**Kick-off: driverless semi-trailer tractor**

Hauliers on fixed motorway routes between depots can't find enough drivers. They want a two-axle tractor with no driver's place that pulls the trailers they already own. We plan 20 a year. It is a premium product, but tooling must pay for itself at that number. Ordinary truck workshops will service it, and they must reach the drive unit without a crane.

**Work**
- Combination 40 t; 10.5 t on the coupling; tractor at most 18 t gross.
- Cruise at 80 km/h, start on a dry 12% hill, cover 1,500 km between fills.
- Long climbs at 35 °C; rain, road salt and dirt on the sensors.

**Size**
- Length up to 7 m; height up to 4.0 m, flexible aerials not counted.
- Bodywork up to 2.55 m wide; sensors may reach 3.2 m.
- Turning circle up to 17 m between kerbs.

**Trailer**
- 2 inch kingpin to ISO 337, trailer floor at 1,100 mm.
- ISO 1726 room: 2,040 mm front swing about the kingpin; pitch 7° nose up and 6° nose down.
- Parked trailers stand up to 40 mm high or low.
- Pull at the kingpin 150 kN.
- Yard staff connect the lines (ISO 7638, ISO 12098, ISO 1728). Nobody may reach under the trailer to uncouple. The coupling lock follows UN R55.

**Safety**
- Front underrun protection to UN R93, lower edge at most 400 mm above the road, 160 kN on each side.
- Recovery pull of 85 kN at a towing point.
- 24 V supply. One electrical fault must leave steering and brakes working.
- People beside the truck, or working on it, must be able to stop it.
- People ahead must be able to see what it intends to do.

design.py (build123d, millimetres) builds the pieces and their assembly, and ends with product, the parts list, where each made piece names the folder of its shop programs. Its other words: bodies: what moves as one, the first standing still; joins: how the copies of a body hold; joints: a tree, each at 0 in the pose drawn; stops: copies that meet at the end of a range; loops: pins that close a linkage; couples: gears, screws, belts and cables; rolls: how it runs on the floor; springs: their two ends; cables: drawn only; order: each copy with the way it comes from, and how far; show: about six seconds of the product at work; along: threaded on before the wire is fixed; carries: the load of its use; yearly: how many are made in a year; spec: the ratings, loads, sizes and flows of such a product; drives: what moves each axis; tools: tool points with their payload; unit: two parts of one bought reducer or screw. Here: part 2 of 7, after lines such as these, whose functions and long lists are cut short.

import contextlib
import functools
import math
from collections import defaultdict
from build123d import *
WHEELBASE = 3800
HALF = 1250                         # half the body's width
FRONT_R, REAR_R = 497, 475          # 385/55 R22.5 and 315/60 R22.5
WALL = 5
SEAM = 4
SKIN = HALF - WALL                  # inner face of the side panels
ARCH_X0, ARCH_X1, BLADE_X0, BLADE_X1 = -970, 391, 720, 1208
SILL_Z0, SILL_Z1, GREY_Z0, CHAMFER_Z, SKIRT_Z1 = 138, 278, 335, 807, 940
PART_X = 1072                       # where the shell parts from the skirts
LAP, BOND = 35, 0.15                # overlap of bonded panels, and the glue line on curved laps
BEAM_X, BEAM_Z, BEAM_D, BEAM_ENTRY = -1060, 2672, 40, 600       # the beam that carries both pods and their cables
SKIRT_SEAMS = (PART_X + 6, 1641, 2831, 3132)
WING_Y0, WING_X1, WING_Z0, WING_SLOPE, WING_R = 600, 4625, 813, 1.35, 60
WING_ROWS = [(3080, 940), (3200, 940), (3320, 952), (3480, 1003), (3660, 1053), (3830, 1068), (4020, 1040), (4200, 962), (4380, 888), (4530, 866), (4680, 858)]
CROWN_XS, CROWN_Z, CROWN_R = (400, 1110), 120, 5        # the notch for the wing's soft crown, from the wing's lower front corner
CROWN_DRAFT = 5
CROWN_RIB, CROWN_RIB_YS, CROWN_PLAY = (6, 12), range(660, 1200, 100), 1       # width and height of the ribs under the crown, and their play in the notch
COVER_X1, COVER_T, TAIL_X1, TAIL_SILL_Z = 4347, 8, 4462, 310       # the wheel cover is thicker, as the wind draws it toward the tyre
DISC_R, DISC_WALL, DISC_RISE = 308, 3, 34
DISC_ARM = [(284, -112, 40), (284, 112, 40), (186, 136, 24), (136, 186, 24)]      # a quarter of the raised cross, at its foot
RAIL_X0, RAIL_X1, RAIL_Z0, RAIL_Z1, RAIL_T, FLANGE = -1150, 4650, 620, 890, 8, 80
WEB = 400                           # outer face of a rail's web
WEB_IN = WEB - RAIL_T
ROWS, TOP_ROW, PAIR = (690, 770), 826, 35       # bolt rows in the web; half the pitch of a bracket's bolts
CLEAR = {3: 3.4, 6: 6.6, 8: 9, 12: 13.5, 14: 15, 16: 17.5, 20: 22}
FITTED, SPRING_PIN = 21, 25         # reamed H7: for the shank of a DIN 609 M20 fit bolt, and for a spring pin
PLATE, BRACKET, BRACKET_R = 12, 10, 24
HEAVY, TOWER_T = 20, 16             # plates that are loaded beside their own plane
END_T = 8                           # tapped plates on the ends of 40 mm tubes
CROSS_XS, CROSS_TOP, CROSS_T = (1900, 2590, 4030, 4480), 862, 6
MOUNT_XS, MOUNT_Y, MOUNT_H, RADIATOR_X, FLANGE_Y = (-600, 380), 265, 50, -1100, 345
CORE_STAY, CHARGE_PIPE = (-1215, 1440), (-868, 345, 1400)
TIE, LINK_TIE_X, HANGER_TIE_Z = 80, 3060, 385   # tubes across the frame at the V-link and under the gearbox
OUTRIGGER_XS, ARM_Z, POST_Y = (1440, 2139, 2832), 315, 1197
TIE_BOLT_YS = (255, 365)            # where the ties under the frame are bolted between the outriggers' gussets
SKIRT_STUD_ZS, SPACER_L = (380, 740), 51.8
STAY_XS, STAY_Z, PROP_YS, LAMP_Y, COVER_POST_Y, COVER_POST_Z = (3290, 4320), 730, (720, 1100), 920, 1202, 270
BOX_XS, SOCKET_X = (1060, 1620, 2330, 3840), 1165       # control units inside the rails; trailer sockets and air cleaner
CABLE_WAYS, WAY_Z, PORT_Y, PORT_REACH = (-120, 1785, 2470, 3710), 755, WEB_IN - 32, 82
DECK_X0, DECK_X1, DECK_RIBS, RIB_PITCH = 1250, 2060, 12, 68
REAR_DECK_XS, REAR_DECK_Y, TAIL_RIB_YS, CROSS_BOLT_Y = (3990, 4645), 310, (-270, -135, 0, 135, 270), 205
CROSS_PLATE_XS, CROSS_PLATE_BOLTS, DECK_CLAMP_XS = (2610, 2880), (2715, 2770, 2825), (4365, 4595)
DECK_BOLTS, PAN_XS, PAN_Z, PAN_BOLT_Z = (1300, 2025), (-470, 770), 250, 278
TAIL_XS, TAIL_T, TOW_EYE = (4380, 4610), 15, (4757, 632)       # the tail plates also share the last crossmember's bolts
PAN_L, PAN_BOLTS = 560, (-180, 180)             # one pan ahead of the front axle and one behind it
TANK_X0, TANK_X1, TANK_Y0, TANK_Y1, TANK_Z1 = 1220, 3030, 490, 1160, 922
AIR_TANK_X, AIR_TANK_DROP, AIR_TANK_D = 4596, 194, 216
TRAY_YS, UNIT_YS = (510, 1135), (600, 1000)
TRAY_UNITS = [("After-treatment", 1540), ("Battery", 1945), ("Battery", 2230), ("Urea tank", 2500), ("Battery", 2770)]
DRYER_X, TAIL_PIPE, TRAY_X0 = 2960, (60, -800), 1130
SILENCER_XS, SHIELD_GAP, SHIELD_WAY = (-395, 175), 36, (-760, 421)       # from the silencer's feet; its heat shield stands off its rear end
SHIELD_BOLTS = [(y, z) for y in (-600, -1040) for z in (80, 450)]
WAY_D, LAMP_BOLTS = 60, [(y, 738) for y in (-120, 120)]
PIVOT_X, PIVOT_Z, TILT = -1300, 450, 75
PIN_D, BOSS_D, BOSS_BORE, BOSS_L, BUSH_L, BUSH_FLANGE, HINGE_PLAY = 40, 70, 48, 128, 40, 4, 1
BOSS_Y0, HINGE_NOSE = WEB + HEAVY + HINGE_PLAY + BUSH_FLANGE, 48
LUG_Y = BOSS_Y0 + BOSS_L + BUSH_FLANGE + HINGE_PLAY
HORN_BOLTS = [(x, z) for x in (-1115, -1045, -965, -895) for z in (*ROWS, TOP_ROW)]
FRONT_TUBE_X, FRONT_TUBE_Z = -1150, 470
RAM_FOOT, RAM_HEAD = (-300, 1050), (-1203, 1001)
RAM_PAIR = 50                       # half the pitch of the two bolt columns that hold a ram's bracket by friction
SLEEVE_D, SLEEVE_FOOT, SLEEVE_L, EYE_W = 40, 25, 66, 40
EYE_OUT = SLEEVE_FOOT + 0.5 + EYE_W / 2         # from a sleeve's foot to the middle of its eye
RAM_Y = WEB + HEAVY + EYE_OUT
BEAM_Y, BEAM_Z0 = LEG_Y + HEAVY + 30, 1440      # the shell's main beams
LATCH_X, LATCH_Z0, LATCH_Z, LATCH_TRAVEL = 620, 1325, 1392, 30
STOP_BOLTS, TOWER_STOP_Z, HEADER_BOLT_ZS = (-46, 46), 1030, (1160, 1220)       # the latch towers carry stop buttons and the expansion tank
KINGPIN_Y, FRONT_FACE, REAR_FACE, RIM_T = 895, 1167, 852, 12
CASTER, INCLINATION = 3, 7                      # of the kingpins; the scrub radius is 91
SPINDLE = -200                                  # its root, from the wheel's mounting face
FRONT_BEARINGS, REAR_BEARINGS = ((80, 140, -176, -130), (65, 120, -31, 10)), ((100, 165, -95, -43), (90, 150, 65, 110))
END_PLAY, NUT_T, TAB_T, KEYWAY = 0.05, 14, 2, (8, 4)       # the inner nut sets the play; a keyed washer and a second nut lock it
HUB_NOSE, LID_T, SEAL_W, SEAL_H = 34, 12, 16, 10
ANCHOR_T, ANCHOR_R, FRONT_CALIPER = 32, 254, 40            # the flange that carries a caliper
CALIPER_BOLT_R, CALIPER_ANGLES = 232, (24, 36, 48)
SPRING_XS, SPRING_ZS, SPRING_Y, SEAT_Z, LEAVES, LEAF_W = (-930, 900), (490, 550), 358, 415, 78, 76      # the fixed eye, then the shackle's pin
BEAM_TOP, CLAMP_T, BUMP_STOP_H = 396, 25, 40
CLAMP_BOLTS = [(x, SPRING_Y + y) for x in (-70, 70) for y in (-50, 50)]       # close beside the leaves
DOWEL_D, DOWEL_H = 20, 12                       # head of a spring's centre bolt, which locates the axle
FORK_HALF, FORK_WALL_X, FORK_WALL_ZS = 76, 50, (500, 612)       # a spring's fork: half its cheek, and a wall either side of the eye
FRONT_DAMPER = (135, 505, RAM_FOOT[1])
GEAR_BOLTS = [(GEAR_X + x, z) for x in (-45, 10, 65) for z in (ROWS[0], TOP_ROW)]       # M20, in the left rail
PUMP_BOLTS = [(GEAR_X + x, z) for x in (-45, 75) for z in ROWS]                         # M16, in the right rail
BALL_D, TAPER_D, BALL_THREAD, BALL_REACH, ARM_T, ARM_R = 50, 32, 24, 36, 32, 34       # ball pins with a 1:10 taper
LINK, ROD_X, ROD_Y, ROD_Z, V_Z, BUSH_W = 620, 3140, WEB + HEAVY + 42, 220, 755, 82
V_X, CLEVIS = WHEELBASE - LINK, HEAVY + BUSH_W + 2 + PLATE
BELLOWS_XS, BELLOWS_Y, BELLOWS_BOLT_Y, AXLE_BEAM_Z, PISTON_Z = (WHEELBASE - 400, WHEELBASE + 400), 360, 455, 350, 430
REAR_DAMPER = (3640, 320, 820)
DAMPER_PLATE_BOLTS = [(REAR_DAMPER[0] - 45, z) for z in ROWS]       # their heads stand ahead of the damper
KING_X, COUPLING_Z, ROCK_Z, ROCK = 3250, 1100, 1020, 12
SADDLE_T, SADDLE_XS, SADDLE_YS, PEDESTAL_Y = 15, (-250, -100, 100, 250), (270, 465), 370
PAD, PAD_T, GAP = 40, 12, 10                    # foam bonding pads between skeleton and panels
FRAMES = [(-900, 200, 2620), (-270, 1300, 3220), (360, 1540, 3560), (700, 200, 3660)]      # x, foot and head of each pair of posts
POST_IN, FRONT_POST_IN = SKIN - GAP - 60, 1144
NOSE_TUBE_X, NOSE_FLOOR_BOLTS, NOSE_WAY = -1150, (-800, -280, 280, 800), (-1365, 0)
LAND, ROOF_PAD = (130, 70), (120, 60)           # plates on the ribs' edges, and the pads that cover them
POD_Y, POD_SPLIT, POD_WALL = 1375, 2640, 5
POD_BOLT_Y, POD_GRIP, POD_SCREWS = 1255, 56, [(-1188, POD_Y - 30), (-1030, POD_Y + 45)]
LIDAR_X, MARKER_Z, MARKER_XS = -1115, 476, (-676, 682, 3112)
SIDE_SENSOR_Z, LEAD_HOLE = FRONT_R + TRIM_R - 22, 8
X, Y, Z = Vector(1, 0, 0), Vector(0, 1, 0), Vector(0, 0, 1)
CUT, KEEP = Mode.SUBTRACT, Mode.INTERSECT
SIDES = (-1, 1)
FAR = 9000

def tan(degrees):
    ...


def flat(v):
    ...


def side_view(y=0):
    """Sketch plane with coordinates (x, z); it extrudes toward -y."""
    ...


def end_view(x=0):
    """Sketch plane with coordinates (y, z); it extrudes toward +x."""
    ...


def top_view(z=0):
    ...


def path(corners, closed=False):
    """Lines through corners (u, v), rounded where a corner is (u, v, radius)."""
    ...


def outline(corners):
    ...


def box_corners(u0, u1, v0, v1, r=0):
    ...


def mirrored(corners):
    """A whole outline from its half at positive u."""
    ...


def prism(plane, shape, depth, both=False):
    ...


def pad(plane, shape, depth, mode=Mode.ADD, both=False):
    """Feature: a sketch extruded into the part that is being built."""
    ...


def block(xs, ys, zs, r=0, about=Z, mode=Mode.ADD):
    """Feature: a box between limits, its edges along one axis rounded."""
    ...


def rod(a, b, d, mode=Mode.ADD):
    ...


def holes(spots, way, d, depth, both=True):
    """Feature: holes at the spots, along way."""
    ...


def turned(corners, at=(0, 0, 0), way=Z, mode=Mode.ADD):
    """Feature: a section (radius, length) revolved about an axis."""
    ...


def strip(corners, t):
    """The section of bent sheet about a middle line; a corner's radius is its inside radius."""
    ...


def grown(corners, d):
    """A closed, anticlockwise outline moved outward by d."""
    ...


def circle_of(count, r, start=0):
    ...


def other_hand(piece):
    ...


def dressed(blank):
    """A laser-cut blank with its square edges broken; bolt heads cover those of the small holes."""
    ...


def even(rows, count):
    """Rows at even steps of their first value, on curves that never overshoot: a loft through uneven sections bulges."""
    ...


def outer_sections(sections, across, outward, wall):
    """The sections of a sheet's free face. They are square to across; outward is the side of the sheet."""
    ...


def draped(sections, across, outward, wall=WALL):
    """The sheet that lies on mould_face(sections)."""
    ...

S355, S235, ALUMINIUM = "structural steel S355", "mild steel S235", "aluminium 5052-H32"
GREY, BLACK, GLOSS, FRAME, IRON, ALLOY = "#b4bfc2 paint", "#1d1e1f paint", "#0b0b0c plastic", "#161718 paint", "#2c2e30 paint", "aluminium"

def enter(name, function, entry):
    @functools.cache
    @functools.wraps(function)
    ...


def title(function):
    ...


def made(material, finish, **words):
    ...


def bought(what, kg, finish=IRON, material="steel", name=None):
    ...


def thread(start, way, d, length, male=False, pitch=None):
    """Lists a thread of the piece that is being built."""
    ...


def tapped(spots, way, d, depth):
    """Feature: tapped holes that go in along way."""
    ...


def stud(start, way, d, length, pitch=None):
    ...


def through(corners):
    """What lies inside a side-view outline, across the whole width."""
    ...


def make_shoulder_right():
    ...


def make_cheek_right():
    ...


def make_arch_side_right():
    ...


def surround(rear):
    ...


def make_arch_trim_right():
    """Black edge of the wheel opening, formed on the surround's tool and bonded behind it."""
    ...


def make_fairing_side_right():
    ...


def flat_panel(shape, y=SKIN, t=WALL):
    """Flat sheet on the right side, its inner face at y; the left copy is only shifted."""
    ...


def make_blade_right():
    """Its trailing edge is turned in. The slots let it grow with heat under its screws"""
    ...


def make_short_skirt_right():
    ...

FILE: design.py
@made("ASA", BLACK)
def make_skirt_backing():
    """Black panel behind the grey skirts; it shows below and behind them."""
    x0, x1, z1 = SKIRT_SEAMS[0], SKIRT_SEAMS[3] - SEAM, CHAMFER_Z - 4
    with BuildPart() as p:
        pad(side_view(WALL), [(x0 + 8, SILL_Z1 - LAP), (x1, SILL_Z1 - LAP), (x1, SKIRT_Z1), (2812, SKIRT_Z1), (2812, z1), (x0, z1), (x0, GREY_Z0)], WALL)
        for xs in ((1150, 1370), (1710, 2070), (2210, 2480)):
            block(xs, (0, WALL), (440, 720), 40, Y, CUT)
        holes([(MARKER_XS[2], 0, MARKER_Z)], Y, LEAD_HOLE, 10)
    return p.part


@made("ASA", BLACK)
def make_skirt_sill():
    return flat_panel(box_corners(PART_X + 18, SKIRT_SEAMS[3] - SEAM, SILL_Z0, SILL_Z1), 0)


def wing_seam(x):
    return WING_Z0 - (x - SKIRT_SEAMS[3]) * tan(WING_SLOPE)


def wing_sections():
    wall = lambda z: SKIN - (z - WING_Z0) * tan(3)
    return [[end_view(x) * e for e in path([(wall(700), 700), (wall(z), z, WING_R), (WING_Y0 + 36, z + 4, WING_R), (WING_Y0 - 30, z - 42)])] for x, z in even(WING_ROWS, 15)]


WING_CORNER = Pos(SKIRT_SEAMS[3], 0, WING_Z0) * Rot(Y=WING_SLOPE)       # x runs along the wing's lower edge


def crown_outline(lap=0, top=400, r=0):
    return box_corners(CROWN_XS[0] - lap, CROWN_XS[1] + lap, CROWN_Z - lap, top, r)


@made("ASA", BLACK)
def make_wing_right():
    """Notched at the crest, so that it stays under the floor of a trailer that pitches 7 degrees back, ISO 1726. Its flank joins both ends."""
    x0, lean = SKIRT_SEAMS[3] + SEAM, 400 * tan(WING_SLOPE)
    with BuildPart() as p:
        add(draped(wing_sections(), X, Y + Z))
        add(prism(side_view(HALF + 20), [(x0, wing_seam(x0)), (WING_X1, wing_seam(WING_X1)), (WING_X1 + lean, wing_seam(WING_X1) + 400), (x0 + lean, wing_seam(x0) + 400)],
                  HALF + 20 - WING_Y0), mode=KEEP)
        add(WING_CORNER * through(crown_outline(r=CROWN_R)), mode=CUT)
    return p.part


def crown_sections(lift=0):
    """The crown's inner face, or one so far outside it."""
    return outer_sections(wing_sections(), X, Y + Z, WALL + BOND + lift)


def crown_extent():
    """The notch and a lap round it. The inner edge leans, for draft."""
    (x0, x1), low, high = CROWN_XS, CROWN_Z - LAP, 400
    inner = lambda z: (WING_Y0 + (z - CROWN_Z) * tan(CROWN_DRAFT), z)
    return WING_CORNER * prism(end_view(x0 - LAP), [inner(low), (HALF + 20, low), (HALF + 20, high), inner(high)], x1 - x0 + 2 * LAP)


def crown_ribs():
    """Arches that keep the crown in shape and lift it again; their ends locate it in the notch."""
    width, height = CROWN_RIB
    arch = draped(crown_sections(-height), X, Y + Z, height + WALL / 2)
    return [arch & WING_CORNER * prism(side_view(y), crown_outline(-CROWN_PLAY), width / 2, both=True) for y in CROWN_RIB_YS]


@made("rubber", "#1d1e1f plastic")
def make_wing_crown_right():
    """Gives way under a pitching trailer and springs back. It laps over the wing's notch, bonded with polyurethane adhesive on primed faces."""
    with BuildPart() as p:
        add(draped(crown_sections(), X, Y + Z))
        add(crown_extent(), mode=KEEP)
        add(crown_ribs())
    return p.part


@made("ASA", BLACK)
def make_wheel_cover():
    x0, x1 = SKIRT_SEAMS[3] + SEAM, WING_X1 - 16
    return flat_panel([(x0, SILL_Z1 + SEAM), (COVER_X1, SILL_Z1 + SEAM), (COVER_X1, 556, 90), (x1, 724), (x1, wing_seam(x1) - SEAM), (x0, wing_seam(x0) - SEAM)], 0, COVER_T)


@made("ASA", BLACK)
def make_cover_sill():
    """Under the wheel cover; a strip behind both joins them."""
    return flat_panel(box_corners(SKIRT_SEAMS[3] + SEAM, COVER_X1, SILL_Z0, SILL_Z1), 0, COVER_T)


@made("ASA", BLACK)
def make_sill_strip():
    return flat_panel(box_corners(3330, 4270, SILL_Z1 - LAP, SILL_Z1 + LAP), 0)


@made("ASA", BLACK)
def make_tail_border():
    """Behind the wheel cover's rear edge."""
    x0 = COVER_X1 - 2
    return flat_panel([(x0, SILL_Z1 + SEAM), (TAIL_X1, TAIL_SILL_Z + SEAM), (TAIL_X1, 575, 60), (4560, 672), (4651, 676), (4651, 772), (x0, 772)], 0)


@made("ASA", BLACK)
def make_tail_sill():
    x0 = COVER_X1 - 2
    return flat_panel([(x0 - 2 * LAP, SILL_Z0), (x0, SILL_Z0), (TAIL_X1, 196), (TAIL_X1, TAIL_SILL_Z), (x0, SILL_Z1), (x0, SILL_Z1 - 20), (x0 - 2 * LAP, SILL_Z1 - 20)], 0)


def disc_mould(lift=0):
    """Front wheel disc about z: a flat ring and a raised cross whose arms fall away. With lift, its outer face."""
    cross = [(*flat(Vector(u, v).rotate(Axis.Z, 90 * k)), r) for k in range(4) for u, v, r in DISC_ARM]
    foot, head = (top_view(z + lift) * outline(grown(cross, 0.64 * lift - d)) for z, d in ((0, 0), (DISC_RISE, 28)))
    with BuildPart() as boss:
        loft([foot, head], ruled=True)
        for plane in (Plane.XZ, Plane.YZ):
            pad(plane, mirrored([(300, -10), (300, 6 + 1.04 * lift), (156, DISC_RISE - 2 + 1.04 * lift)]), 320, KEEP, both=True)
    with BuildPart() as p:
        block((-DISC_R - 30, DISC_R + 30), (-DISC_R - 30, DISC_R + 30), (-30, lift))
        add(boss.part)
    return p.part


@made("ASA", "#2b2c2e paint")
def make_wheel_disc():
    with BuildPart() as p:
        add(disc_mould(DISC_WALL))
        rod((0, 0, -10), (0, 0, 100), 2 * DISC_R, KEEP)
        add(disc_mould(), mode=CUT)
    return p.part


@made("ASA", GREY)
def make_shoulder_left():
    return other_hand(make_shoulder_right())


@made("ASA", BLACK)
def make_cheek_left():
    return other_hand(make_cheek_right())


@made("ASA", GREY)
def make_arch_side_left():
    return other_hand(make_arch_side_right())


@made("ASA", GREY)
def make_front_surround_left():
    return other_hand(surround(False))


@made("ASA", GREY)
def make_rear_surround_left():
    return other_hand(surround(True))


@made("ASA", BLACK)
def make_arch_trim_left():
    return other_hand(make_arch_trim_right())


@made("ASA", BLACK)
def make_fairing_side_left():
    return other_hand(make_fairing_side_right())


@made("ASA", BLACK)
def make_blade_left():
    return other_hand(make_blade_right())


@made("ASA", GREY)
def make_short_skirt_left():
    return other_hand(make_short_skirt_right())


@made("ASA", BLACK)
def make_wing_left():
    return other_hand(make_wing_right())


@made("rubber", "#1d1e1f plastic")
def make_wing_crown_left():
    return other_hand(make_wing_crown_right())


# ================================================================ standard parts
# Bolts are class 10.9, their nuts full-height self-locking nuts of class 10; bolts in tapped holes are set with thread-locking compound.
HEXAGONS = {6: (10, 4, 5.2), 8: (13, 5.3, 6.8), 12: (18, 7.5, 10.8), 14: (21, 8.8, 12.8), 16: (24, 10, 14.8), 20: (30, 12.5, 18), 24: (36, 15, 20.2)}      # across flats, head, nut


def hexagon(across, z0, z1):
    pad(top_view(z0), circle_of(6, across / math.sqrt(3)), z1 - z0)


def hex_bolt(d, length):
    with BuildPart() as p:
        hexagon(HEXAGONS[d][0], 0, HEXAGONS[d][1])
        rod((0, 0, 0), (0, 0, -length), d)
    return p.part


def shank_bolt(shank, length, threaded):
    """An M20 bolt with a plain shank."""
    with BuildPart() as p:
        hexagon(HEXAGONS[20][0], 0, HEXAGONS[20][1])
        rod((0, 0, 0), (0, 0, threaded - length), shank)
        stud((0, 0, threaded - length), -Z, 20, threaded)
    return p.part


def lock_nut(d, pitch=None):
    across_flats, _, height = HEXAGONS[d]
    with BuildPart() as p:
        hexagon(across_flats, 0, height)
        turned([(0, height), (0.47 * across_flats, height), (0.4 * across_flats, height + 0.3 * d), (0, height + 0.3 * d)])
        holes([(0, 0, 0)], Z, d, 30)
        thread((0, 0, 0), Z, d, height + 0.3 * d, pitch=pitch)
    return p.part


def ring(bore, outer, z0, z1):
    with BuildPart() as p:
        turned(box_corners(bore / 2, outer / 2, z0, z1))
    return p.part


def make_clinch_nut():
    with BuildPart() as p:
        turned([(3, -0.9), (4.35, -0.9), (4.35, 0), (5.5, 0), (5.5, 4), (3, 4)])
    return p.part


def make_pod_screw():
    with BuildPart() as p:
        turned([(0, -19), (2.1, -19), (2.1, 0), (4, 0), (4, 3.1, 1.5), (0, 3.1)])
    return p.part


def make_standoff():
    return ring(3, 4.2, 0, 8)


def make_board_screw():
    with BuildPart() as p:
        turned([(0, -6), (1.5, -6), (1.5, 0), (2.8, 0), (2.8, 2.4, 1.2), (0, 2.4)])
    return p.part


for _make, _standard in ((make_clinch_nut, "CLINCH M6"), (make_pod_screw, "TAPPING 4.2x19"), (make_standoff, "STANDOFF M3x8"), (make_board_screw, "ISO7045 M3x6")):
    enter(title(_make), _make, {"bought": _standard})


@bought("large washer ISO 7093 for M20", 0.08, "zinc steel")
def make_large_washer():
    return ring(21, 60, 0, 4)


@bought("push-in rubber cable grommet for a 60 mm hole", 0.015, "black rubber", "rubber")
def make_grommet():
    r = WAY_D / 2
    with BuildPart() as p:
        turned([(r - 3, -3), (r + 4, -3), (r + 4, 0), (r + 0.3, 0), (r + 0.3, 9), (r - 1, 10), (r - 3, 10)])
    return p.part


@bought("microcellular polyurethane pad 40 x 40 x 12, for polyurethane adhesive", 0.01, "#303030 plastic", "foam")
def make_bonding_pad():
    with BuildPart() as p:
        block((-PAD / 2, PAD / 2), (-PAD / 2, PAD / 2), (0, PAD_T))
    return p.part


@bought("microcellular polyurethane pad 120 x 60 x 12, for polyurethane adhesive", 0.045, "#303030 plastic", "foam")
def make_roof_pad():
    with BuildPart() as p:
        Box(*ROOF_PAD, PAD_T, align=(Align.CENTER, Align.CENTER, Align.MIN))
    return p.part


@bought("grease nipple DIN 71412 M8 x 1", 0.005, "zinc steel")
def make_grease_nipple():
    with BuildPart() as p:
        hexagon(9, 0, 3)
        turned([(0, 3), (2.5, 3), (2.5, 6), (3.2, 7), (2.5, 10), (0, 10)])
        stud((0, 0, 0), -Z, 8, 7, 1)
    return p.part


@bought("bonding stud M8 x 55 on a plate 38 x 38", 0.05, "stainless steel", "stainless steel")
def make_cover_stud():
    with BuildPart() as p:
        block((-19, 19), (-19, 19), (0, 3), 4)
        stud((0, 0, 0), -Z, 8, 52)
    return p.part


@bought("low-head shoulder screw M8 for plastic panels, shoulder 10 x 5.2, head 22", 0.015, "blackened steel")
def make_shoulder_screw():
    with BuildPart() as p:
        turned([(0, 0), (5, 0), (5, WALL + 0.2), (11, WALL + 0.2), (11, WALL + 3.5, 2), (0, WALL + 3.5)])
        pad(top_view(WALL + 0.5), circle_of(6, 5 / math.sqrt(3)), 3, CUT)
        stud((0, 0, 0), -Z, 8, 10)
    return p.part


def bobbin(d, height, size, length):
    with BuildPart() as p:
        turned([(0, 0), (d / 2, 0), (d / 2, 4), (d * 0.42, height / 2, d / 4), (d / 2, height - 4), (d / 2, height), (0, height)])
        stud((0, 0, 0), -Z, size, length)
        tapped([(0, 0, height)], -Z, size, height * 0.7)
    return p.part


@bought("captive engine mount 100 x 50 with overload stop, 20 kN, M16", 2.4, "black rubber")
def make_engine_mount():
    return bobbin(100, MOUNT_H, 16, 44)


@bought("bonded rubber mount 80 x 50, M16", 1.3, "black rubber")
def make_radiator_mount():
    return bobbin(80, MOUNT_H, 16, 32)


@bought("rubber bump stop 80 x 40, M12", 0.4, "black rubber")
def make_bump_stop():
    with BuildPart() as p:
        turned([(0, -BUMP_STOP_H), (24, -BUMP_STOP_H, 10), (40, -8), (40, 0), (0, 0)])
        stud((0, 0, 0), Z, 12, 26)
    return p.part


@bought("bonded isolator 40 x 30, M8", 0.1, "black rubber")
def make_isolator():
    return bobbin(40, 30, 8, 16)


# ================================================================ sawn tubes
# width, height, wall, length, mitre of the far end; no height: round
TUBES = {
    "Front tube": (100, 100, 5, 2 * (LUG_Y + PLATE + 10), 0),
    "Tie tube": (TIE, TIE, 5, 2 * (WEB - HEAVY), 0),
    "Outrigger leg": (60, 60, 4, 800 - ARM_Z, 0),
    "Outrigger arm": (60, 60, 4, POST_Y + 40 - WEB, 0),
    "Outrigger tie": (60, 60, 4, 2 * WEB - 4, 0),
    "Skirt post": (40, 40, 3, 790 - ARM_Z, 0),
    "Wing stay": (40, 40, 3, COVER_POST_Y - WEB - BRACKET, 0),
    "Cover post": (40, 40, 3, 500, 0),
    "Front wing prop": (40, 40, 3, 188 - END_T, 10),
    "Rear wing prop": (40, 40, 3, 148 - END_T, -21),
    "Lamp arm": (40, 40, 3, 284, 0),
    "Deck rib": (40, 20, 2, 2 * WEB - 10, 0),
    "Tail rib": (30, 15, 2, REAR_DECK_XS[1] - REAR_DECK_XS[0] - 30, 0),
    "Main beam": (60, 100, 4, 2080, 0),
    "Cross tube": (60, 60, 3, 2 * POST_IN, 0),
    "Front cross tube": (60, 60, 3, 2 * FRONT_POST_IN, 0),
    **{name: (60, 60, 3, z1 - z0, 0) for name, (_, z0, z1) in zip(("Front post", "Middle post", "Arch post", "Rear post"), FRAMES)},
    "Side rail": (60, 60, 3, FRAMES[1][0] - FRAMES[0][0] - 60, 0),
    "Short rail": (60, 60, 3, FRAMES[3][0] - FRAMES[2][0] - 60, 0),
    "Nose tube": (60, 60, 3, 1800, 0),
    "Panel stay": (60, 60, 3, 310, 0),
    "Blade stay": (40, 40, 3, BLADE_X1 - WALL - END_T - FRAMES[3][0] - 30, 0),
    "Sensor beam": (BEAM_D, None, 3, 2 * POD_Y - 60, 0),
}
COVER_STUDS = (60, 380)             # along the cover post


def tube(name, drilled=(), d=0, y=0):
    """A sawn tube along x, drilled through along z."""
    w, h, wall, length, mitre = TUBES[name]
    with BuildPart() as p:
        with BuildSketch(Plane.YZ):
            if h:
                RectangleRounded(w, h, 2 * wall)
                RectangleRounded(w - 2 * wall, h - 2 * wall, wall, mode=CUT)
            else:
                Circle(w / 2)
                Circle(w / 2 - wall, mode=CUT)
        extrude(amount=length + w * bool(mitre))
        if mitre:
            split(bisect_by=Plane((length, 0, 0), z_dir=(-1, 0, tan(mitre))))
        if drilled:
            holes([(x, y, 0) for x in drilled], Z, d, 100)
    return p.part


@made(S235, FRAME)
def make_front_tube():
    """The frame's front crossmember; it runs through both hinge plates and carries the hinge lugs."""
    return tube("Front tube")


@made(S235, FRAME)
def make_tie_tube():
    return tube("Tie tube")


@made(S235, FRAME)
def make_nose_tube():
    return tube("Nose tube", [y + TUBES["Nose tube"][3] / 2 for y in NOSE_FLOOR_BOLTS], CLEAR[8])


@made(S235, FRAME)
def make_outrigger_leg():
    return tube("Outrigger leg", [z - ARM_Z for z in ROWS], CLEAR[16])


@made(S235, FRAME)
def make_outrigger_arm():
    """The first and the last hole drain the leg and the skirt post, which stand on it open to the rain."""
    return tube("Outrigger arm", [y - WEB for y in (WEB + 30, TANK_Y0 - 8, *TRAY_YS, TANK_Y1 + 8, POST_Y + 20)], CLEAR[12])

@made(S235, FRAME)
def make_outrigger_tie():
    """Makes one beam of a left and a right arm, so that tank and tray hang on the rails' webs without twisting them."""
    return tube("Outrigger tie", [TUBES["Outrigger tie"][3] / 2 + side * y for side in SIDES for y in TIE_BOLT_YS], CLEAR[16])


@made(S235, FRAME)
def make_cover_post():
    return tube("Cover post", COVER_STUDS, CLEAR[8])


@made(S235, FRAME)
def make_short_rail():
    return tube("Short rail", (80, 200), CLEAR[12])


@made("aluminium 6063-T6", "#55595c paint")
def make_deck_rib():
    return tube("Deck rib")


@made("aluminium 6063-T6", "#55595c paint")
def make_tail_rib():
    return tube("Tail rib")


@made(S235, FRAME)
def make_skirt_post():
    return tube("Skirt post", [z - ARM_Z for z in SKIRT_STUD_ZS], CLEAR[8])


@made(S235, FRAME)
def make_wing_stay():
    return tube("Wing stay", [y - WEB - BRACKET for y in PROP_YS], CLEAR[8])


@made(S235, FRAME)
def make_front_wing_prop():
    return tube("Front wing prop")


@made(S235, FRAME)
def make_rear_wing_prop():
    return tube("Rear wing prop")


@made(S235, FRAME)
def make_lamp_arm():
    return tube("Lamp arm")


@made(S235, FRAME)
def make_main_beam():
    return tube("Main beam")


@made(S235, FRAME)
def make_cross_tube():
    return tube("Cross tube")


@made(S235, FRAME)
def make_front_cross_tube():
    return tube("Front cross tube")


@made(S235, FRAME)
def make_front_post():
    return tube("Front post")


@made(S235, FRAME)
def make_middle_post():
    return tube("Middle post")


@made(S235, FRAME)
def make_arch_post():
    return tube("Arch post")


@made(S235, FRAME)
def make_rear_post():
    return tube("Rear post", [MARKER_Z - FRAMES[3][1]], LEAD_HOLE, MARKER_XS[1] - FRAMES[3][0])


@made(S235, FRAME)
def make_side_rail():
    return tube("Side rail")


@made(S235, FRAME)
def make_panel_stay():
    return tube("Panel stay")


@made(S235, FRAME)
def make_blade_stay():
    return tube("Blade stay")


@made(S235, FRAME, threads=[{"male": False, "d": 8, "pitch": 1.25, "from": [0, 0, 0], "to": [0, 0, END_T]}])
def make_end_plate():
    """Closes a wing prop or a blade stay, and takes its screw."""
    with BuildPart() as p:
        block((-20, 20), (-20, 20), (0, END_T), 6)
        holes([(0, 0, 0)], Z, 8, END_T)
    return p.part


@made(S235, FRAME)
def make_sensor_beam():
    middle = POD_Y - 30
    with BuildPart() as p:
        add(tube("Sensor beam", [middle + side * BEAM_ENTRY for side in SIDES], 20))
        holes([(middle + side * POD_BOLT_Y, 0, 0) for side in SIDES], Y, CLEAR[8], 30)
    return p.part


@made(S235, "zinc steel")
def make_crush_sleeve():
    """Stands inside an outrigger's tube, so that its bolt clamps solid steel."""
    return ring(CLEAR[16], 28, -SPACER_L / 2, SPACER_L / 2)


# ================================================================ frame
def square(x):
    """The four bolts of a bracket on the web."""
    return [(x + dx, z) for dx in (-PAIR, PAIR) for z in ROWS]


def ram_bolts(x):
    """The six bolts of a ram bracket."""
    return [(x + dx, z) for dx in (-RAM_PAIR, RAM_PAIR) for z in (*ROWS, TOP_ROW)]


def upright(x):
    return [(x, z) for z in ROWS]


LINK_TIE_BOLTS = [(x, z) for x in (2918, 2985) for z in (680, ROWS[1])] + [(LINK_TIE_X, 680)]
ROD_HANGER_BOLTS = [(3225, z) for z in (680, ROWS[1])]
HANGER_TIE_BOLTS = [(x, HANGER_TIE_Z + z) for x in (-62, 62) for z in (-28, 28)]
TAIL_BOLTS = [spot for x in TAIL_XS for spot in upright(x)] + square(CROSS_XS[-1])
RAM_BRACKET_BOLTS = ram_bolts(RAM_FOOT[0]) + ram_bolts(FRONT_DAMPER[0])
SADDLE_BOLTS = [(KING_X + x, TOP_ROW) for x in (-260, -130, 70, 200)]
WEB_HOLES = {
    12: [spot for x in (*BOX_XS, SOCKET_X) for spot in upright(x)] + [(x, TOP_ROW) for x in DECK_BOLTS],
    16: [spot for x in (SPRING_XS[1], *MOUNT_XS, LATCH_X, *CROSS_XS, *BELLOWS_XS) for spot in square(x)]
        + [spot for x in (*PAN_XS, *OUTRIGGER_XS, *STAY_XS, *TAIL_XS) for spot in upright(x)] + HORN_BOLTS + RAM_BRACKET_BOLTS + DAMPER_PLATE_BOLTS + SADDLE_BOLTS,
    20: [(REAR_DAMPER[0], REAR_DAMPER[2])],
    FITTED: [(V_X, V_Z), *LINK_TIE_BOLTS, *ROD_HANGER_BOLTS],
    WAY_D: [(x, WAY_Z) for x in CABLE_WAYS],
}


def across(spots, d, y=0):
    """Feature: holes along y at side-view spots; d is a bolt's size or a diameter."""
    holes([(x, y, z) for x, z in spots], Y, CLEAR.get(d, d), 40)


def rail_blank(side):
    """Drawn for the right. The two differ in the holes for steering gear and tilt pump."""
    y, z0, z1 = WEB - RAIL_T / 2, RAIL_Z0 + RAIL_T / 2, RAIL_Z1 - RAIL_T / 2
    with BuildPart() as p:
        pad(end_view(RAIL_X0), strip([(WEB - FLANGE, z0), (y, z0, 18), (y, z1, 18), (WEB - FLANGE, z1)], RAIL_T), RAIL_X1 - RAIL_X0)
        for d, spots in WEB_HOLES.items():
            across(spots, d, WEB)
        across(*((PUMP_BOLTS, 16) if side > 0 else (GEAR_BOLTS, 20)), WEB)
        holes([(RADIATOR_X, FLANGE_Y, RAIL_Z1)], Z, CLEAR[16], 20)
        holes([(x, FLANGE_Y, RAIL_Z1) for x in (*CROSS_PLATE_BOLTS, *DECK_CLAMP_XS)], Z, CLEAR[12], 20)
        holes([(x, FLANGE_Y, RAIL_Z0) for x in (0, AIR_TANK_X)], Z, CLEAR[12], 20)
    return p.part


@made(S355, FRAME)
def make_rail_right():
    return dressed(rail_blank(1))


@made(S355, FRAME)
def make_rail_left():
    return other_hand(dressed(rail_blank(-1)))


@made(S355, FRAME)
def make_crossmember():
    y, z, r = WEB_IN - CROSS_T / 2, CROSS_TOP - CROSS_T / 2, 14
    with BuildPart() as p:
        pad(end_view(), strip([(-y, 660), (-y, z, r), (y, z, r), (y, 660)], CROSS_T), 80, both=True)
        pad(side_view(), strip([(-97, z - 67), (-97, z, r), (97, z, r), (97, z - 67)], CROSS_T), 310, both=True)
        for side in SIDES:
            across(square(0), 16, side * WEB_IN)
        holes([(0, side * CROSS_BOLT_Y, z) for side in SIDES], Z, CLEAR[12], 20)
        holes([(0, 0, z)], Z, 90, 20)
    return p.part


def cross_plate_blank():
    with BuildPart() as p:
        block(CROSS_PLATE_XS, (20 - WEB, WEB - 20), (RAIL_Z1, RAIL_Z1 + CROSS_T), 15)
        holes([(x, side * FLANGE_Y, RAIL_Z1) for x in CROSS_PLATE_BOLTS for side in SIDES], Z, CLEAR[12], 20)
    return p.part


@made(S355, FRAME)
def make_cross_plate():
    """Ties the rails' top flanges ahead of the coupling."""
    return dressed(cross_plate_blank())


def angle_bracket(y, z_end, z_shelf, y_end, half, t=BRACKET, r=BRACKET_R):
    """Feature: an upright leg whose middle is at y, and a shelf whose middle is at z_shelf."""
    pad(end_view(), strip([(y, z_end), (y, z_shelf, r), (y_end, z_shelf)], t), half, both=True)


@made(S355, FRAME)
def make_engine_bracket():
    with BuildPart() as p:
        angle_bracket(WEB_IN - HEAVY / 2, 660, CROSS_TOP - HEAVY / 2, MOUNT_Y - 48, 85, HEAVY, 50)
        across(square(0), 16, WEB_IN)
        holes([(0, MOUNT_Y, CROSS_TOP)], Z, CLEAR[16], 30)
    return p.part


@made(S355, FRAME)
def make_latch_tower():
    with BuildPart() as p:
        angle_bracket(WEB + TOWER_T / 2, 660, LATCH_Z0 - TOWER_T / 2, BEAM_Y + 55, 90, TOWER_T, 40)
        across(square(0), 16, WEB)
        across([(0, TOWER_STOP_Z + dz) for dz in STOP_BOLTS], 8, WEB)
        across([(0, z) for z in HEADER_BOLT_ZS], 12, WEB)
        holes([(dx, BEAM_Y, LATCH_Z0) for dx in (-55, 55)], Z, CLEAR[12], 20)
    return p.part


@made(S355, FRAME)
def make_air_spring_bracket():
    with BuildPart() as p:
        angle_bracket(WEB + BRACKET / 2, 798, RAIL_Z0 + BRACKET / 2, WEB + 100, 65)
        across(square(0), 16, WEB)
        holes([(dx, BELLOWS_BOLT_Y, RAIL_Z0) for dx in (-PAIR, PAIR)], Z, CLEAR[12], 20)
    return p.part


@made(S355, FRAME)
def make_saddle_angle():
    with BuildPart() as p:
        angle_bracket(WEB + RAIL_T / 2, 802, RAIL_Z1 - RAIL_T / 2, WEB + 100, 300, RAIL_T, 18)
        across([(x, TOP_ROW) for x in sorted({s * (x - KING_X) for x, _ in SADDLE_BOLTS for s in SIDES})], 16, WEB)
        holes([(x, SADDLE_YS[1], RAIL_Z1) for x in SADDLE_XS], Z, CLEAR[16], 20)
    return p.part


def saddle_blank():
    with BuildPart() as p:
        block((-300, 300), (-WEB - 100, WEB + 100), (0, SADDLE_T), 20)
        block((-190, 190), (-200, 200), (0, SADDLE_T), 60, mode=CUT)
        holes([(x, side * y, 0) for side in SIDES for y, xs in zip(SADDLE_YS, (SADDLE_XS[1:3], SADDLE_XS)) for x in xs], Z, CLEAR[16], 20)
    return p.part


@made(S355, FRAME)
def make_saddle_plate():
    """Carries the fifth wheel; its holes match the pedestals."""
    return dressed(saddle_blank())


def plate(corners, bores, t=PLATE):
    """A plate in the side view, from y = 0 to t; bores: spots by bolt size or diameter."""
    with BuildPart() as p:
        pad(side_view(t), corners, t)
        for d, spots in bores.items():
            across(spots, d)
    return p.part


def tube_window(x, z, side):
    """Feature: the opening for a square tube that runs through a plate."""
    half = side / 2 + 0.15
    pad(side_view(), box_corners(x - half, x + half, z - half, z + half, 10), FAR, CUT, both=True)


def hinge_holes(y):
    """Feature: the pin's hole and the front tube's window."""
    across([(PIVOT_X, PIVOT_Z)], PIN_D + 0.3, y)
    tube_window(FRONT_TUBE_X, FRONT_TUBE_Z, TUBES["Front tube"][0])


HORN_X, HORN_Z = PIVOT_X - HINGE_NOSE, 396


@made(S355, FRAME)
def make_hinge_plate():
    """Horn of the frame: it carries the tilt hinge, the front tube and the spring's fixed eye. Its twelve bolts take the underrun guard's 160 kN."""
    rear = SPRING_XS[0] + FORK_HALF
    with BuildPart() as p:
        add(plate([(HORN_X, HORN_Z, 45), (-1050, HORN_Z, 60), (rear, 440, 40), (rear, 852, 15), (-1165, 852, 40), (HORN_X, 495, 45)],
                  {16: HORN_BOLTS, SPRING_PIN: [(SPRING_XS[0], SPRING_ZS[0])]}, HEAVY))
        hinge_holes(0)
    return p.part


@made(S355, FRAME)
def make_hinge_lug_right():
    """Its top is bent outward and leads the shell's boss in."""
    y, x1 = LUG_Y + PLATE / 2, FRONT_TUBE_X + 75
    with BuildPart() as p:
        pad(end_view(HORN_X), strip([(y, HORN_Z), (y, 595, 36), (y + 30, 675)], PLATE), x1 - HORN_X)
        pad(side_view(), [(HORN_X, HORN_Z, 45), (x1, HORN_Z, 20), (x1, 700), (HORN_X, 700)], 2 * LUG_Y, KEEP, both=True)
        hinge_holes(y)
    return p.part


@made(S355, FRAME)
def make_hinge_lug_left():
    return other_hand(make_hinge_lug_right())


@made("steel C45", "zinc steel", threads=[{"male": True, "d": 20, "pitch": 2.5, "from": [0, 0, WEB - LUG_Y - PLATE - 4], "to": [0, 0, WEB - LUG_Y - PLATE - 30]}])
def make_hinge_pin():
    with BuildPart() as p:
        turned([(0, hinge_pin_profile()[0][1]), *hinge_pin_profile(), (0, 10)])
    return p.part


def hinge_pin_profile():
    """From the threaded tip to the head."""
    shoulder, r = WEB - LUG_Y - PLATE, (PIN_D - 0.06) / 2
    return [(8.5, shoulder - 30), (10, shoulder - 28.5), (10, shoulder), (r - 2, shoulder), (r, shoulder + 3), (r, 0), (26, 0), (27, 1), (27, 10)]


@made(S235, FRAME, threads=[{"male": False, "d": 8, "pitch": 1, "from": [BOSS_D / 2, 0, BOSS_L / 2], "to": [BOSS_BORE / 2, 0, BOSS_L / 2]}])
def make_hinge_boss():
    """Both bosses are bored in line once the skeleton is welded."""
    with BuildPart() as p:
        add(ring(BOSS_BORE, BOSS_D, 0, BOSS_L))
        holes([(0, 0, BOSS_L / 2)], X, 8, BOSS_D, both=False)
    return p.part


@made("phosphor bronze", "bronze")
def make_hinge_bush():
    """Pressed in with 0.09, which closes its bore by 0.08. The room between the two bushes holds the grease."""
    r, bore = (BOSS_BORE + 0.09) / 2, (PIN_D + 0.12) / 2
    with BuildPart() as p:
        turned([(bore, BUSH_FLANGE), (31, BUSH_FLANGE), (31, 0), (r, 0), (r, 1 - BUSH_L), (r - 0.5, -BUSH_L), (bore, -BUSH_L)])
    return p.part


@made("alloy steel 42CrMo4", "zinc steel")
def make_pivot_sleeve():
    """Stands on a plate under an M20 bolt and carries the eye of a ram, damper or link."""
    r = (SLEEVE_D - 0.08) / 2
    with BuildPart() as p:
        turned([(FITTED / 2, 0), (25, 0), (25, SLEEVE_FOOT), (r, SLEEVE_FOOT), (r, SLEEVE_L - 0.5), (r - 0.5, SLEEVE_L), (FITTED / 2, SLEEVE_L)])
    return p.part


@made(S355, FRAME)
def make_ram_bracket():
    """Carries the foot of a ram or the head of a front damper."""
    return plate([(-75, 660, 15), (75, 660, 15), (75, 900), (45, RAM_FOOT[1] + 45, 40), (-45, RAM_FOOT[1] + 45, 40), (-75, 900)], {16: ram_bolts(0), 20: [(0, RAM_FOOT[1])]}, HEAVY)


@made(S355, FRAME)
def make_damper_plate():
    """Backs the rail's web behind a rear damper's upper sleeve, and takes the sleeve's moment."""
    x, _, z = REAR_DAMPER
    return plate(box_corners(x - 75, x + 35, 660, z + 38, 12), {16: DAMPER_PLATE_BOLTS, 20: [(x, z)]}, HEAVY)


@made(S355, FRAME)
def make_spring_hanger():
    """Carries the shackle, and below it the tie under the gearbox."""
    return plate(mirrored([(86, HANGER_TIE_Z - 52, 12), (86, RAIL_Z0, 30), (62, 680, 30), (62, 800, 12)]),
                 {16: square(0) + HANGER_TIE_BOLTS, SPRING_PIN: [(0, SPRING_ZS[1])]}, HEAVY)


@made(S355, FRAME)
def make_tie_plate():
    return plate(box_corners(-86, 86, HANGER_TIE_Z - 52, HANGER_TIE_Z + 52, 12), {16: HANGER_TIE_BOLTS}, HEAVY)


@made(S355, FRAME)
def make_link_plate():
    """End of the tie at the V-link; it shares the rod hanger's bolts."""
    return plate(box_corners(2890, LINK_TIE_X + 54, 652, V_Z + 54, 12), {FITTED: LINK_TIE_BOLTS})


@made(S355, FRAME)
def make_link_cheek():
    """Holds the inner end of the V-link's sleeve, so that its bolt is in double shear."""
    with BuildPart() as p:
        add(plate([(LINK_TIE_X - 54, V_Z - 54, 12), (LINK_TIE_X + 70, V_Z - 54), (V_X + 32, V_Z - 30, 26), (V_X + 32, V_Z + 30, 26), (LINK_TIE_X + 70, V_Z + 54),
                   (LINK_TIE_X - 54, V_Z + 54, 12)], {FITTED: [(V_X, V_Z)]}, HEAVY))
        tube_window(LINK_TIE_X, V_Z, TIE)
    return p.part


@made(S355, FRAME)
def make_radiator_stay():
    """Along x from its bolt on the hinge plate to the rubber mount at the radiator's top."""
    length = math.dist(HORN_BOLTS[-1], CORE_STAY)
    return plate(box_corners(-24, length + 20, -22, 22, 15), {16: [(0, 0)], 8: [(length, 0)]}, CROSS_T)


@made(S355, FRAME)
def make_rod_hanger():
    """Takes 60 kN from the lower link, half a metre under its eight fitted bolts."""
    return plate([(ROD_X - 90, ROD_Z - 58, 15), (ROD_X + 60, ROD_Z - 58, 45), (3255, 620), (3255, 799, 12), (2885, 799, 12), (2885, 620)],
                 {FITTED: [(V_X, V_Z), *LINK_TIE_BOLTS, *ROD_HANGER_BOLTS, (ROD_X, ROD_Z)]}, HEAVY)


@made(S355, FRAME)
def make_hanger_cheek():
    return plate([(-70, -52, 8), (52, -52, 40), (52, 70), (-70, 70)], {FITTED: [(0, 0)]})


@made(S355, FRAME)
def make_hanger_web():
    with BuildPart() as p:
        block((-42, 42), (0, BUSH_W + 2), (50, 50 + PLATE))
    return p.part


@made(S355, FRAME)
def make_fork_wall():
    """Stands upright between a spring's hanger and its inner cheek, so that the eye's load lies in its plane."""
    with BuildPart() as p:
        block((0, PLATE), (0, BUSH_W + 2), FORK_WALL_ZS)
    return p.part


def fork_cheek(z):
    return plate(mirrored([(FORK_HALF, z - 62, 12), (FORK_HALF, RAIL_Z0, 6)]), {SPRING_PIN: [(0, z)]})


@made(S355, FRAME)
def make_front_fork_cheek():
    return fork_cheek(SPRING_ZS[0])


@made(S355, FRAME)
def make_rear_fork_cheek():
    return fork_cheek(SPRING_ZS[1])


@made(S355, FRAME)
def make_spring_clamp():
    """Four bolts of 172 kN, each 12 beside the leaves, bend it by 230 MPa. The middle hole takes the centre bolt's nut."""
    with BuildPart() as p:
        block((-100, 100), (-80, 80), (0, CLAMP_T), 20)
        holes([(x, y - SPRING_Y, 0) for x, y in CLAMP_BOLTS], Z, CLEAR[20], 30)
        holes([(0, 0, 0)], Z, 25, 30)
    return p.part


@made(S355, FRAME)
def make_stay_foot():
    return plate(box_corners(-32, 32, 660, 798, 8), {16: upright(0)}, BRACKET)


@made(S355, FRAME)
def make_outrigger_gusset():
    """Laps the corner of leg and arm, and reaches inward to the tie; drawn from that corner's middle."""
    spots = [(y - WEB - 30, 0) for y in TIE_BOLT_YS]
    tip = spots[0][0] - 30
    return plate([(tip, -28, 10), (-45, -28, 20), (-20, -16, 20), (260, -16, 6), (260, 16, 6), (40, 16, 6), (40, 70, 20), (16, 130, 20), (16, 260, 6), (-16, 260, 6),
                  (-16, 150, 40), (tip, 26, 10)], {16: spots}, CROSS_T)


@made(S355, FRAME)
def make_lamp_plate():
    x = STAY_XS[1] + 20 + TUBES["Lamp arm"][3]
    with BuildPart() as p:
        block((x, x + CROSS_T), (-145, 145), (STAY_Z - 30, STAY_Z + 32), 10, X)
        holes([(x, *spot) for spot in LAMP_BOLTS], X, CLEAR[8], 10)
    return p.part


@made(S355, FRAME)
def make_pan_strap():
    return plate(mirrored([(PAN_BOLTS[1] + 25, PAN_Z + 8, 8), (PAN_BOLTS[1] + 25, PAN_Z + 60, 8), (25, PAN_Z + 60, 20), (25, 798, 8)]),
                 {16: upright(0), 12: [(x, PAN_BOLT_Z) for x in PAN_BOLTS]}, CROSS_T)


def pan_blank():
    y, z = WEB - 1.5, PAN_Z + 1.5
    with BuildPart() as p:
        pad(end_view(), strip([(-y, z + 44), (-y, z, 4), (y, z, 4), (y, z + 44)], 3), PAN_L / 2, both=True)
        for side in SIDES:
            across([(x, PAN_BOLT_Z) for x in PAN_BOLTS], 12, side * WEB)
        holes([(0, 0, z)], Z, 120, 10)        # for draining the oil
    return p.part


@made(ALUMINIUM, FRAME)
def make_belly_pan():
    return dressed(pan_blank())


def deck_blank():
    y, z = WEB + 1.5, RAIL_Z1 + 1.5
    with BuildPart() as p:
        pad(end_view(DECK_X0), strip([(-y, 804), (-y, z, 4), (y, z, 4), (y, 804)], 3), DECK_X1 - DECK_X0)
        for side in SIDES:
            across([(x, TOP_ROW) for x in DECK_BOLTS], 12, side * WEB)
    return p.part


@made(ALUMINIUM, FRAME)
def make_deck_plate():
    return dressed(deck_blank())


def rear_deck_blank():
    with BuildPart() as p:
        block(REAR_DECK_XS, (-REAR_DECK_Y, REAR_DECK_Y), (CROSS_TOP, CROSS_TOP + 3), 15)
        holes([(x, side * CROSS_BOLT_Y, CROSS_TOP) for x in CROSS_XS[2:] for side in SIDES], Z, CLEAR[12], 10)
    return p.part


@made(ALUMINIUM, FRAME)
def make_rear_deck():
    return dressed(rear_deck_blank())


@bought("stepped grating clamp for M12", 0.2, "zinc steel")
def make_deck_clamp():
    """On the rail's flange; its toe holds the rear deck's edge down."""
    y, toe = WEB - FLANGE - 3, CROSS_TOP + 3
    with BuildPart() as p:
        pad(end_view(), [(y - 22, toe), (y, toe), (y, RAIL_Z1), (FLANGE_Y + 22, RAIL_Z1), (FLANGE_Y + 22, RAIL_Z1 + 12, 5), (y - 22, RAIL_Z1 + 12, 10)], 18, both=True)
        holes([(0, FLANGE_Y, RAIL_Z1)], Z, CLEAR[12], 20)
    return p.part


def tray_blank():
    z = ARM_Z + 2
    with BuildPart() as p:
        pad(side_view(-478), strip([(TRAY_X0, z + 58), (TRAY_X0, z, 5), (3060, z, 5), (3060, z + 58)], 4), 690)
        holes([(x, -y, z) for x in OUTRIGGER_XS for y in TRAY_YS] + [(x, -y, z) for _, x in TRAY_UNITS for y in UNIT_YS]
              + [(DRYER_X, -y, z) for y in (750, 850)], Z, CLEAR[12], 10)
        holes([(TRAY_UNITS[0][1] + TAIL_PIPE[0], TAIL_PIPE[1], z)], Z, 140, 10)
        with BuildSketch(top_view(z)), Locations((TRAY_UNITS[0][1] + SILENCER_XS[1] + SHIELD_GAP, -820)), GridLocations(0, 200, 1, 3):
            RectangleRounded(64, 160, 15)       # air rises through these on both sides of the heat shield
        extrude(amount=10, both=True, mode=CUT)
    return p.part


@made(S235, FRAME)
def make_equipment_tray():
    return dressed(tray_blank())


def shield_blank():
    x = SILENCER_XS[1] + SHIELD_GAP
    with BuildPart() as p:
        block((x, x + 3), (-420, -1130), (12, 560), 20, X)
        holes([(x, *spot) for spot in SHIELD_BOLTS], X, CLEAR[8], 5)
        holes([(x, *SHIELD_WAY)], X, WAY_D, 5)
    return p.part


@made(ALUMINIUM, ALLOY)
def make_heat_shield():
    """Bright sheet between the silencer and the first battery with its cables, 55 from the battery. Of 116 W radiated it lets 6 through."""
    return dressed(shield_blank())


def tail_plate_blank():
    x0 = TAIL_XS[0] - 24
    return plate([(x0, 655, 8), (4690, 655), (4725, 600, 20), (4785, 600, 20), (4832, 640, 15), (4832, 780, 15), (4795, 817, 15), (4568, 846, 60), (x0, 846, 8)],
                 {16: TAIL_BOLTS, 30: [TOW_EYE]}, TAIL_T)


@made(S355, FRAME)
def make_tail_plate():
    """End of the frame, with a towing eye. A level pull of 85 kN puts 21 kN on the worst of its eight bolts."""
    return dressed(tail_plate_blank())


def tail_cover_blank():
    with BuildPart() as p:
        pad(side_view(), strip([(4656, 828), (4790, 811, 4), (4825.5, 776, 4), (4825.5, 650)], 3), WEB, both=True)
        block((4800, 4840), (-55, 55), (680, 735), 8, X, CUT)       # the rear radar looks through here
    return p.part


@made(S235, FRAME)
def make_tail_cover():
    return dressed(tail_cover_blank())


# ================================================================ front axle and steering
STEER_AXLE = "forged steer axle 8 t with knuckles"


def bearings(front):
    return FRONT_BEARINGS if front else REAR_BEARINGS


def nut_seat(front):
    """The spindle's thread, and where it starts and ends. It starts under the outer cone, so the nut bears on the cone alone."""
    bore, _, _, face = bearings(front)[1]
    return bore - 5, face - 4, face + 2 * NUT_T + TAB_T + 2


def hub_end(front):
    return bearings(front)[1][3] + HUB_NOSE


CALIPER_BOLTS = [flat((X * CALIPER_BOLT_R).rotate(Axis.Z, side * angle)) for side in SIDES for angle in CALIPER_ANGLES]


def torque_plate(front):
    """About a spindle along z: the flange behind the brake disc. It passes a hard stop's 92 kN from the caliper's six bolts; the slot takes the brake chamber."""
    (large, _, shoulder, inner_face), (small, _, outer_face, _) = bearings(front)
    d, seat, end = nut_seat(front)
    a, b = large / 2 - 0.02, small / 2 - 0.02
    half = [(122, 52, 25), (ANCHOR_R, 52), (ANCHOR_R, 210), (128, 210, 20), (-85, 85, 60)]
    with BuildPart() as p:
        pad(top_view(SPINDLE - ANCHOR_T), [*half, *((u, -v, *r) for u, v, *r in half[::-1])], ANCHOR_T)
        rod((0, 0, SPINDLE - ANCHOR_T), (0, 0, SPINDLE), 2 * ANCHOR_R, KEEP)
        holes([(*spot, SPINDLE) for spot in CALIPER_BOLTS], Z, CLEAR[20], ANCHOR_T)
        turned([(0, SPINDLE), (a + SEAL_H, SPINDLE), (a + SEAL_H, shoulder - 2), (a + SEAL_H - 2, shoulder), (a, shoulder), (a, inner_face + 2), (b, outer_face - 9), (b, seat),
                (d / 2, seat), (d / 2, end), (0, end)])
        block((d / 2 - KEYWAY[1], d), (-KEYWAY[0] / 2, KEYWAY[0] / 2), (seat + NUT_T, end), mode=CUT)
    return p.part


def hub_frame(side, front):
    """Origin on the wheel's mounting face, z outward, x toward the caliper."""
    centre, angle = ((0, side * FRONT_FACE, FRONT_R), FRONT_CALIPER) if front else ((WHEELBASE, side * REAR_FACE, REAR_R), 0)
    return Plane(centre, x_dir=(1, 0, tan(angle)), z_dir=(0, side, 0))


def spindle(side, front):
    """Feature: torque plate and spindle, threaded at its end."""
    d, seat, end = nut_seat(front)
    add(hub_frame(side, front) * torque_plate(front))
    thread(hub_frame(side, front).from_local_coords((0, 0, seat)), Y * side, d, end - seat, True, 2)


def kingpin_frame(side):
    """Origin at the hub's height; z runs up the kingpin, which leans rearward and inward."""
    return Plane((0, side * KINGPIN_Y, FRONT_R), x_dir=(1, 0, -tan(CASTER)), z_dir=(tan(CASTER), -side * tan(INCLINATION), 1))


def on_kingpin(side, z0, z1, d, mode=Mode.ADD):
    """Feature: a cylinder about the kingpin."""
    rod(*(kingpin_frame(side).from_local_coords((0, 0, z)) for z in (z0, z1)), d, mode)


def taper_seat(centre, way):
    """Feature: the seat of a ball pin whose ball is at centre. The nut draws the taper 0.03 tight."""
    r = (TAPER_D - 0.03) / 2
    turned([(0, BALL_REACH), (r, BALL_REACH), (r - ARM_T / 20, BALL_REACH + ARM_T), (0, BALL_REACH + ARM_T)], centre, way, CUT)


EYE_HALF, THRUST_T, KNUCKLE_ZS, KINGPIN_D, JAW_R = 50, 16, (-125, 103), 50, 51
DAMPER_LUG_Y = RAM_Y + EYE_OUT


@bought(STEER_AXLE, 125)
def make_axle_beam():
    half = [(600, 300, 200), (825, 455), (KINGPIN_Y, 455), (KINGPIN_Y, 538), (830, 538, 40), (660, BEAM_TOP, 150)]
    x, z, _ = FRONT_DAMPER
    with BuildPart() as p:
        pad(end_view(), mirrored(half), 45, both=True)
        for side in SIDES:
            block((side * 12, side * 50), (-270, 270), (322, 374), 20, X, CUT)
            on_kingpin(side, -EYE_HALF, EYE_HALF, 96)
            for end in SIDES:
                on_kingpin(side, end * EYE_HALF, end * 140, 130, CUT)
            on_kingpin(side, -60, 60, KINGPIN_D - 0.06, CUT)
            block((-92, 92), (side * 278, side * 438), (SEAT_Z - 38, SEAT_Z), 15)
            tapped([(x, side * y, SEAT_Z) for x, y in CLAMP_BOLTS], -Z, 20, 36)
            holes([(0, side * SPRING_Y, SEAT_Z)], Z, DOWEL_D, DOWEL_H + 3)
            pad(side_view(side * (DAMPER_LUG_Y + 20) + 20), [(-20, 370), (40, 350), (x + 34, z - 30, 20), (x + 34, z + 34, 30), (x - 36, z + 34, 30), (-20, BEAM_TOP)], 40)
            tapped([(FRONT_DAMPER[0], side * DAMPER_LUG_Y, z)], Y * side, 20, 38)
    return p.part
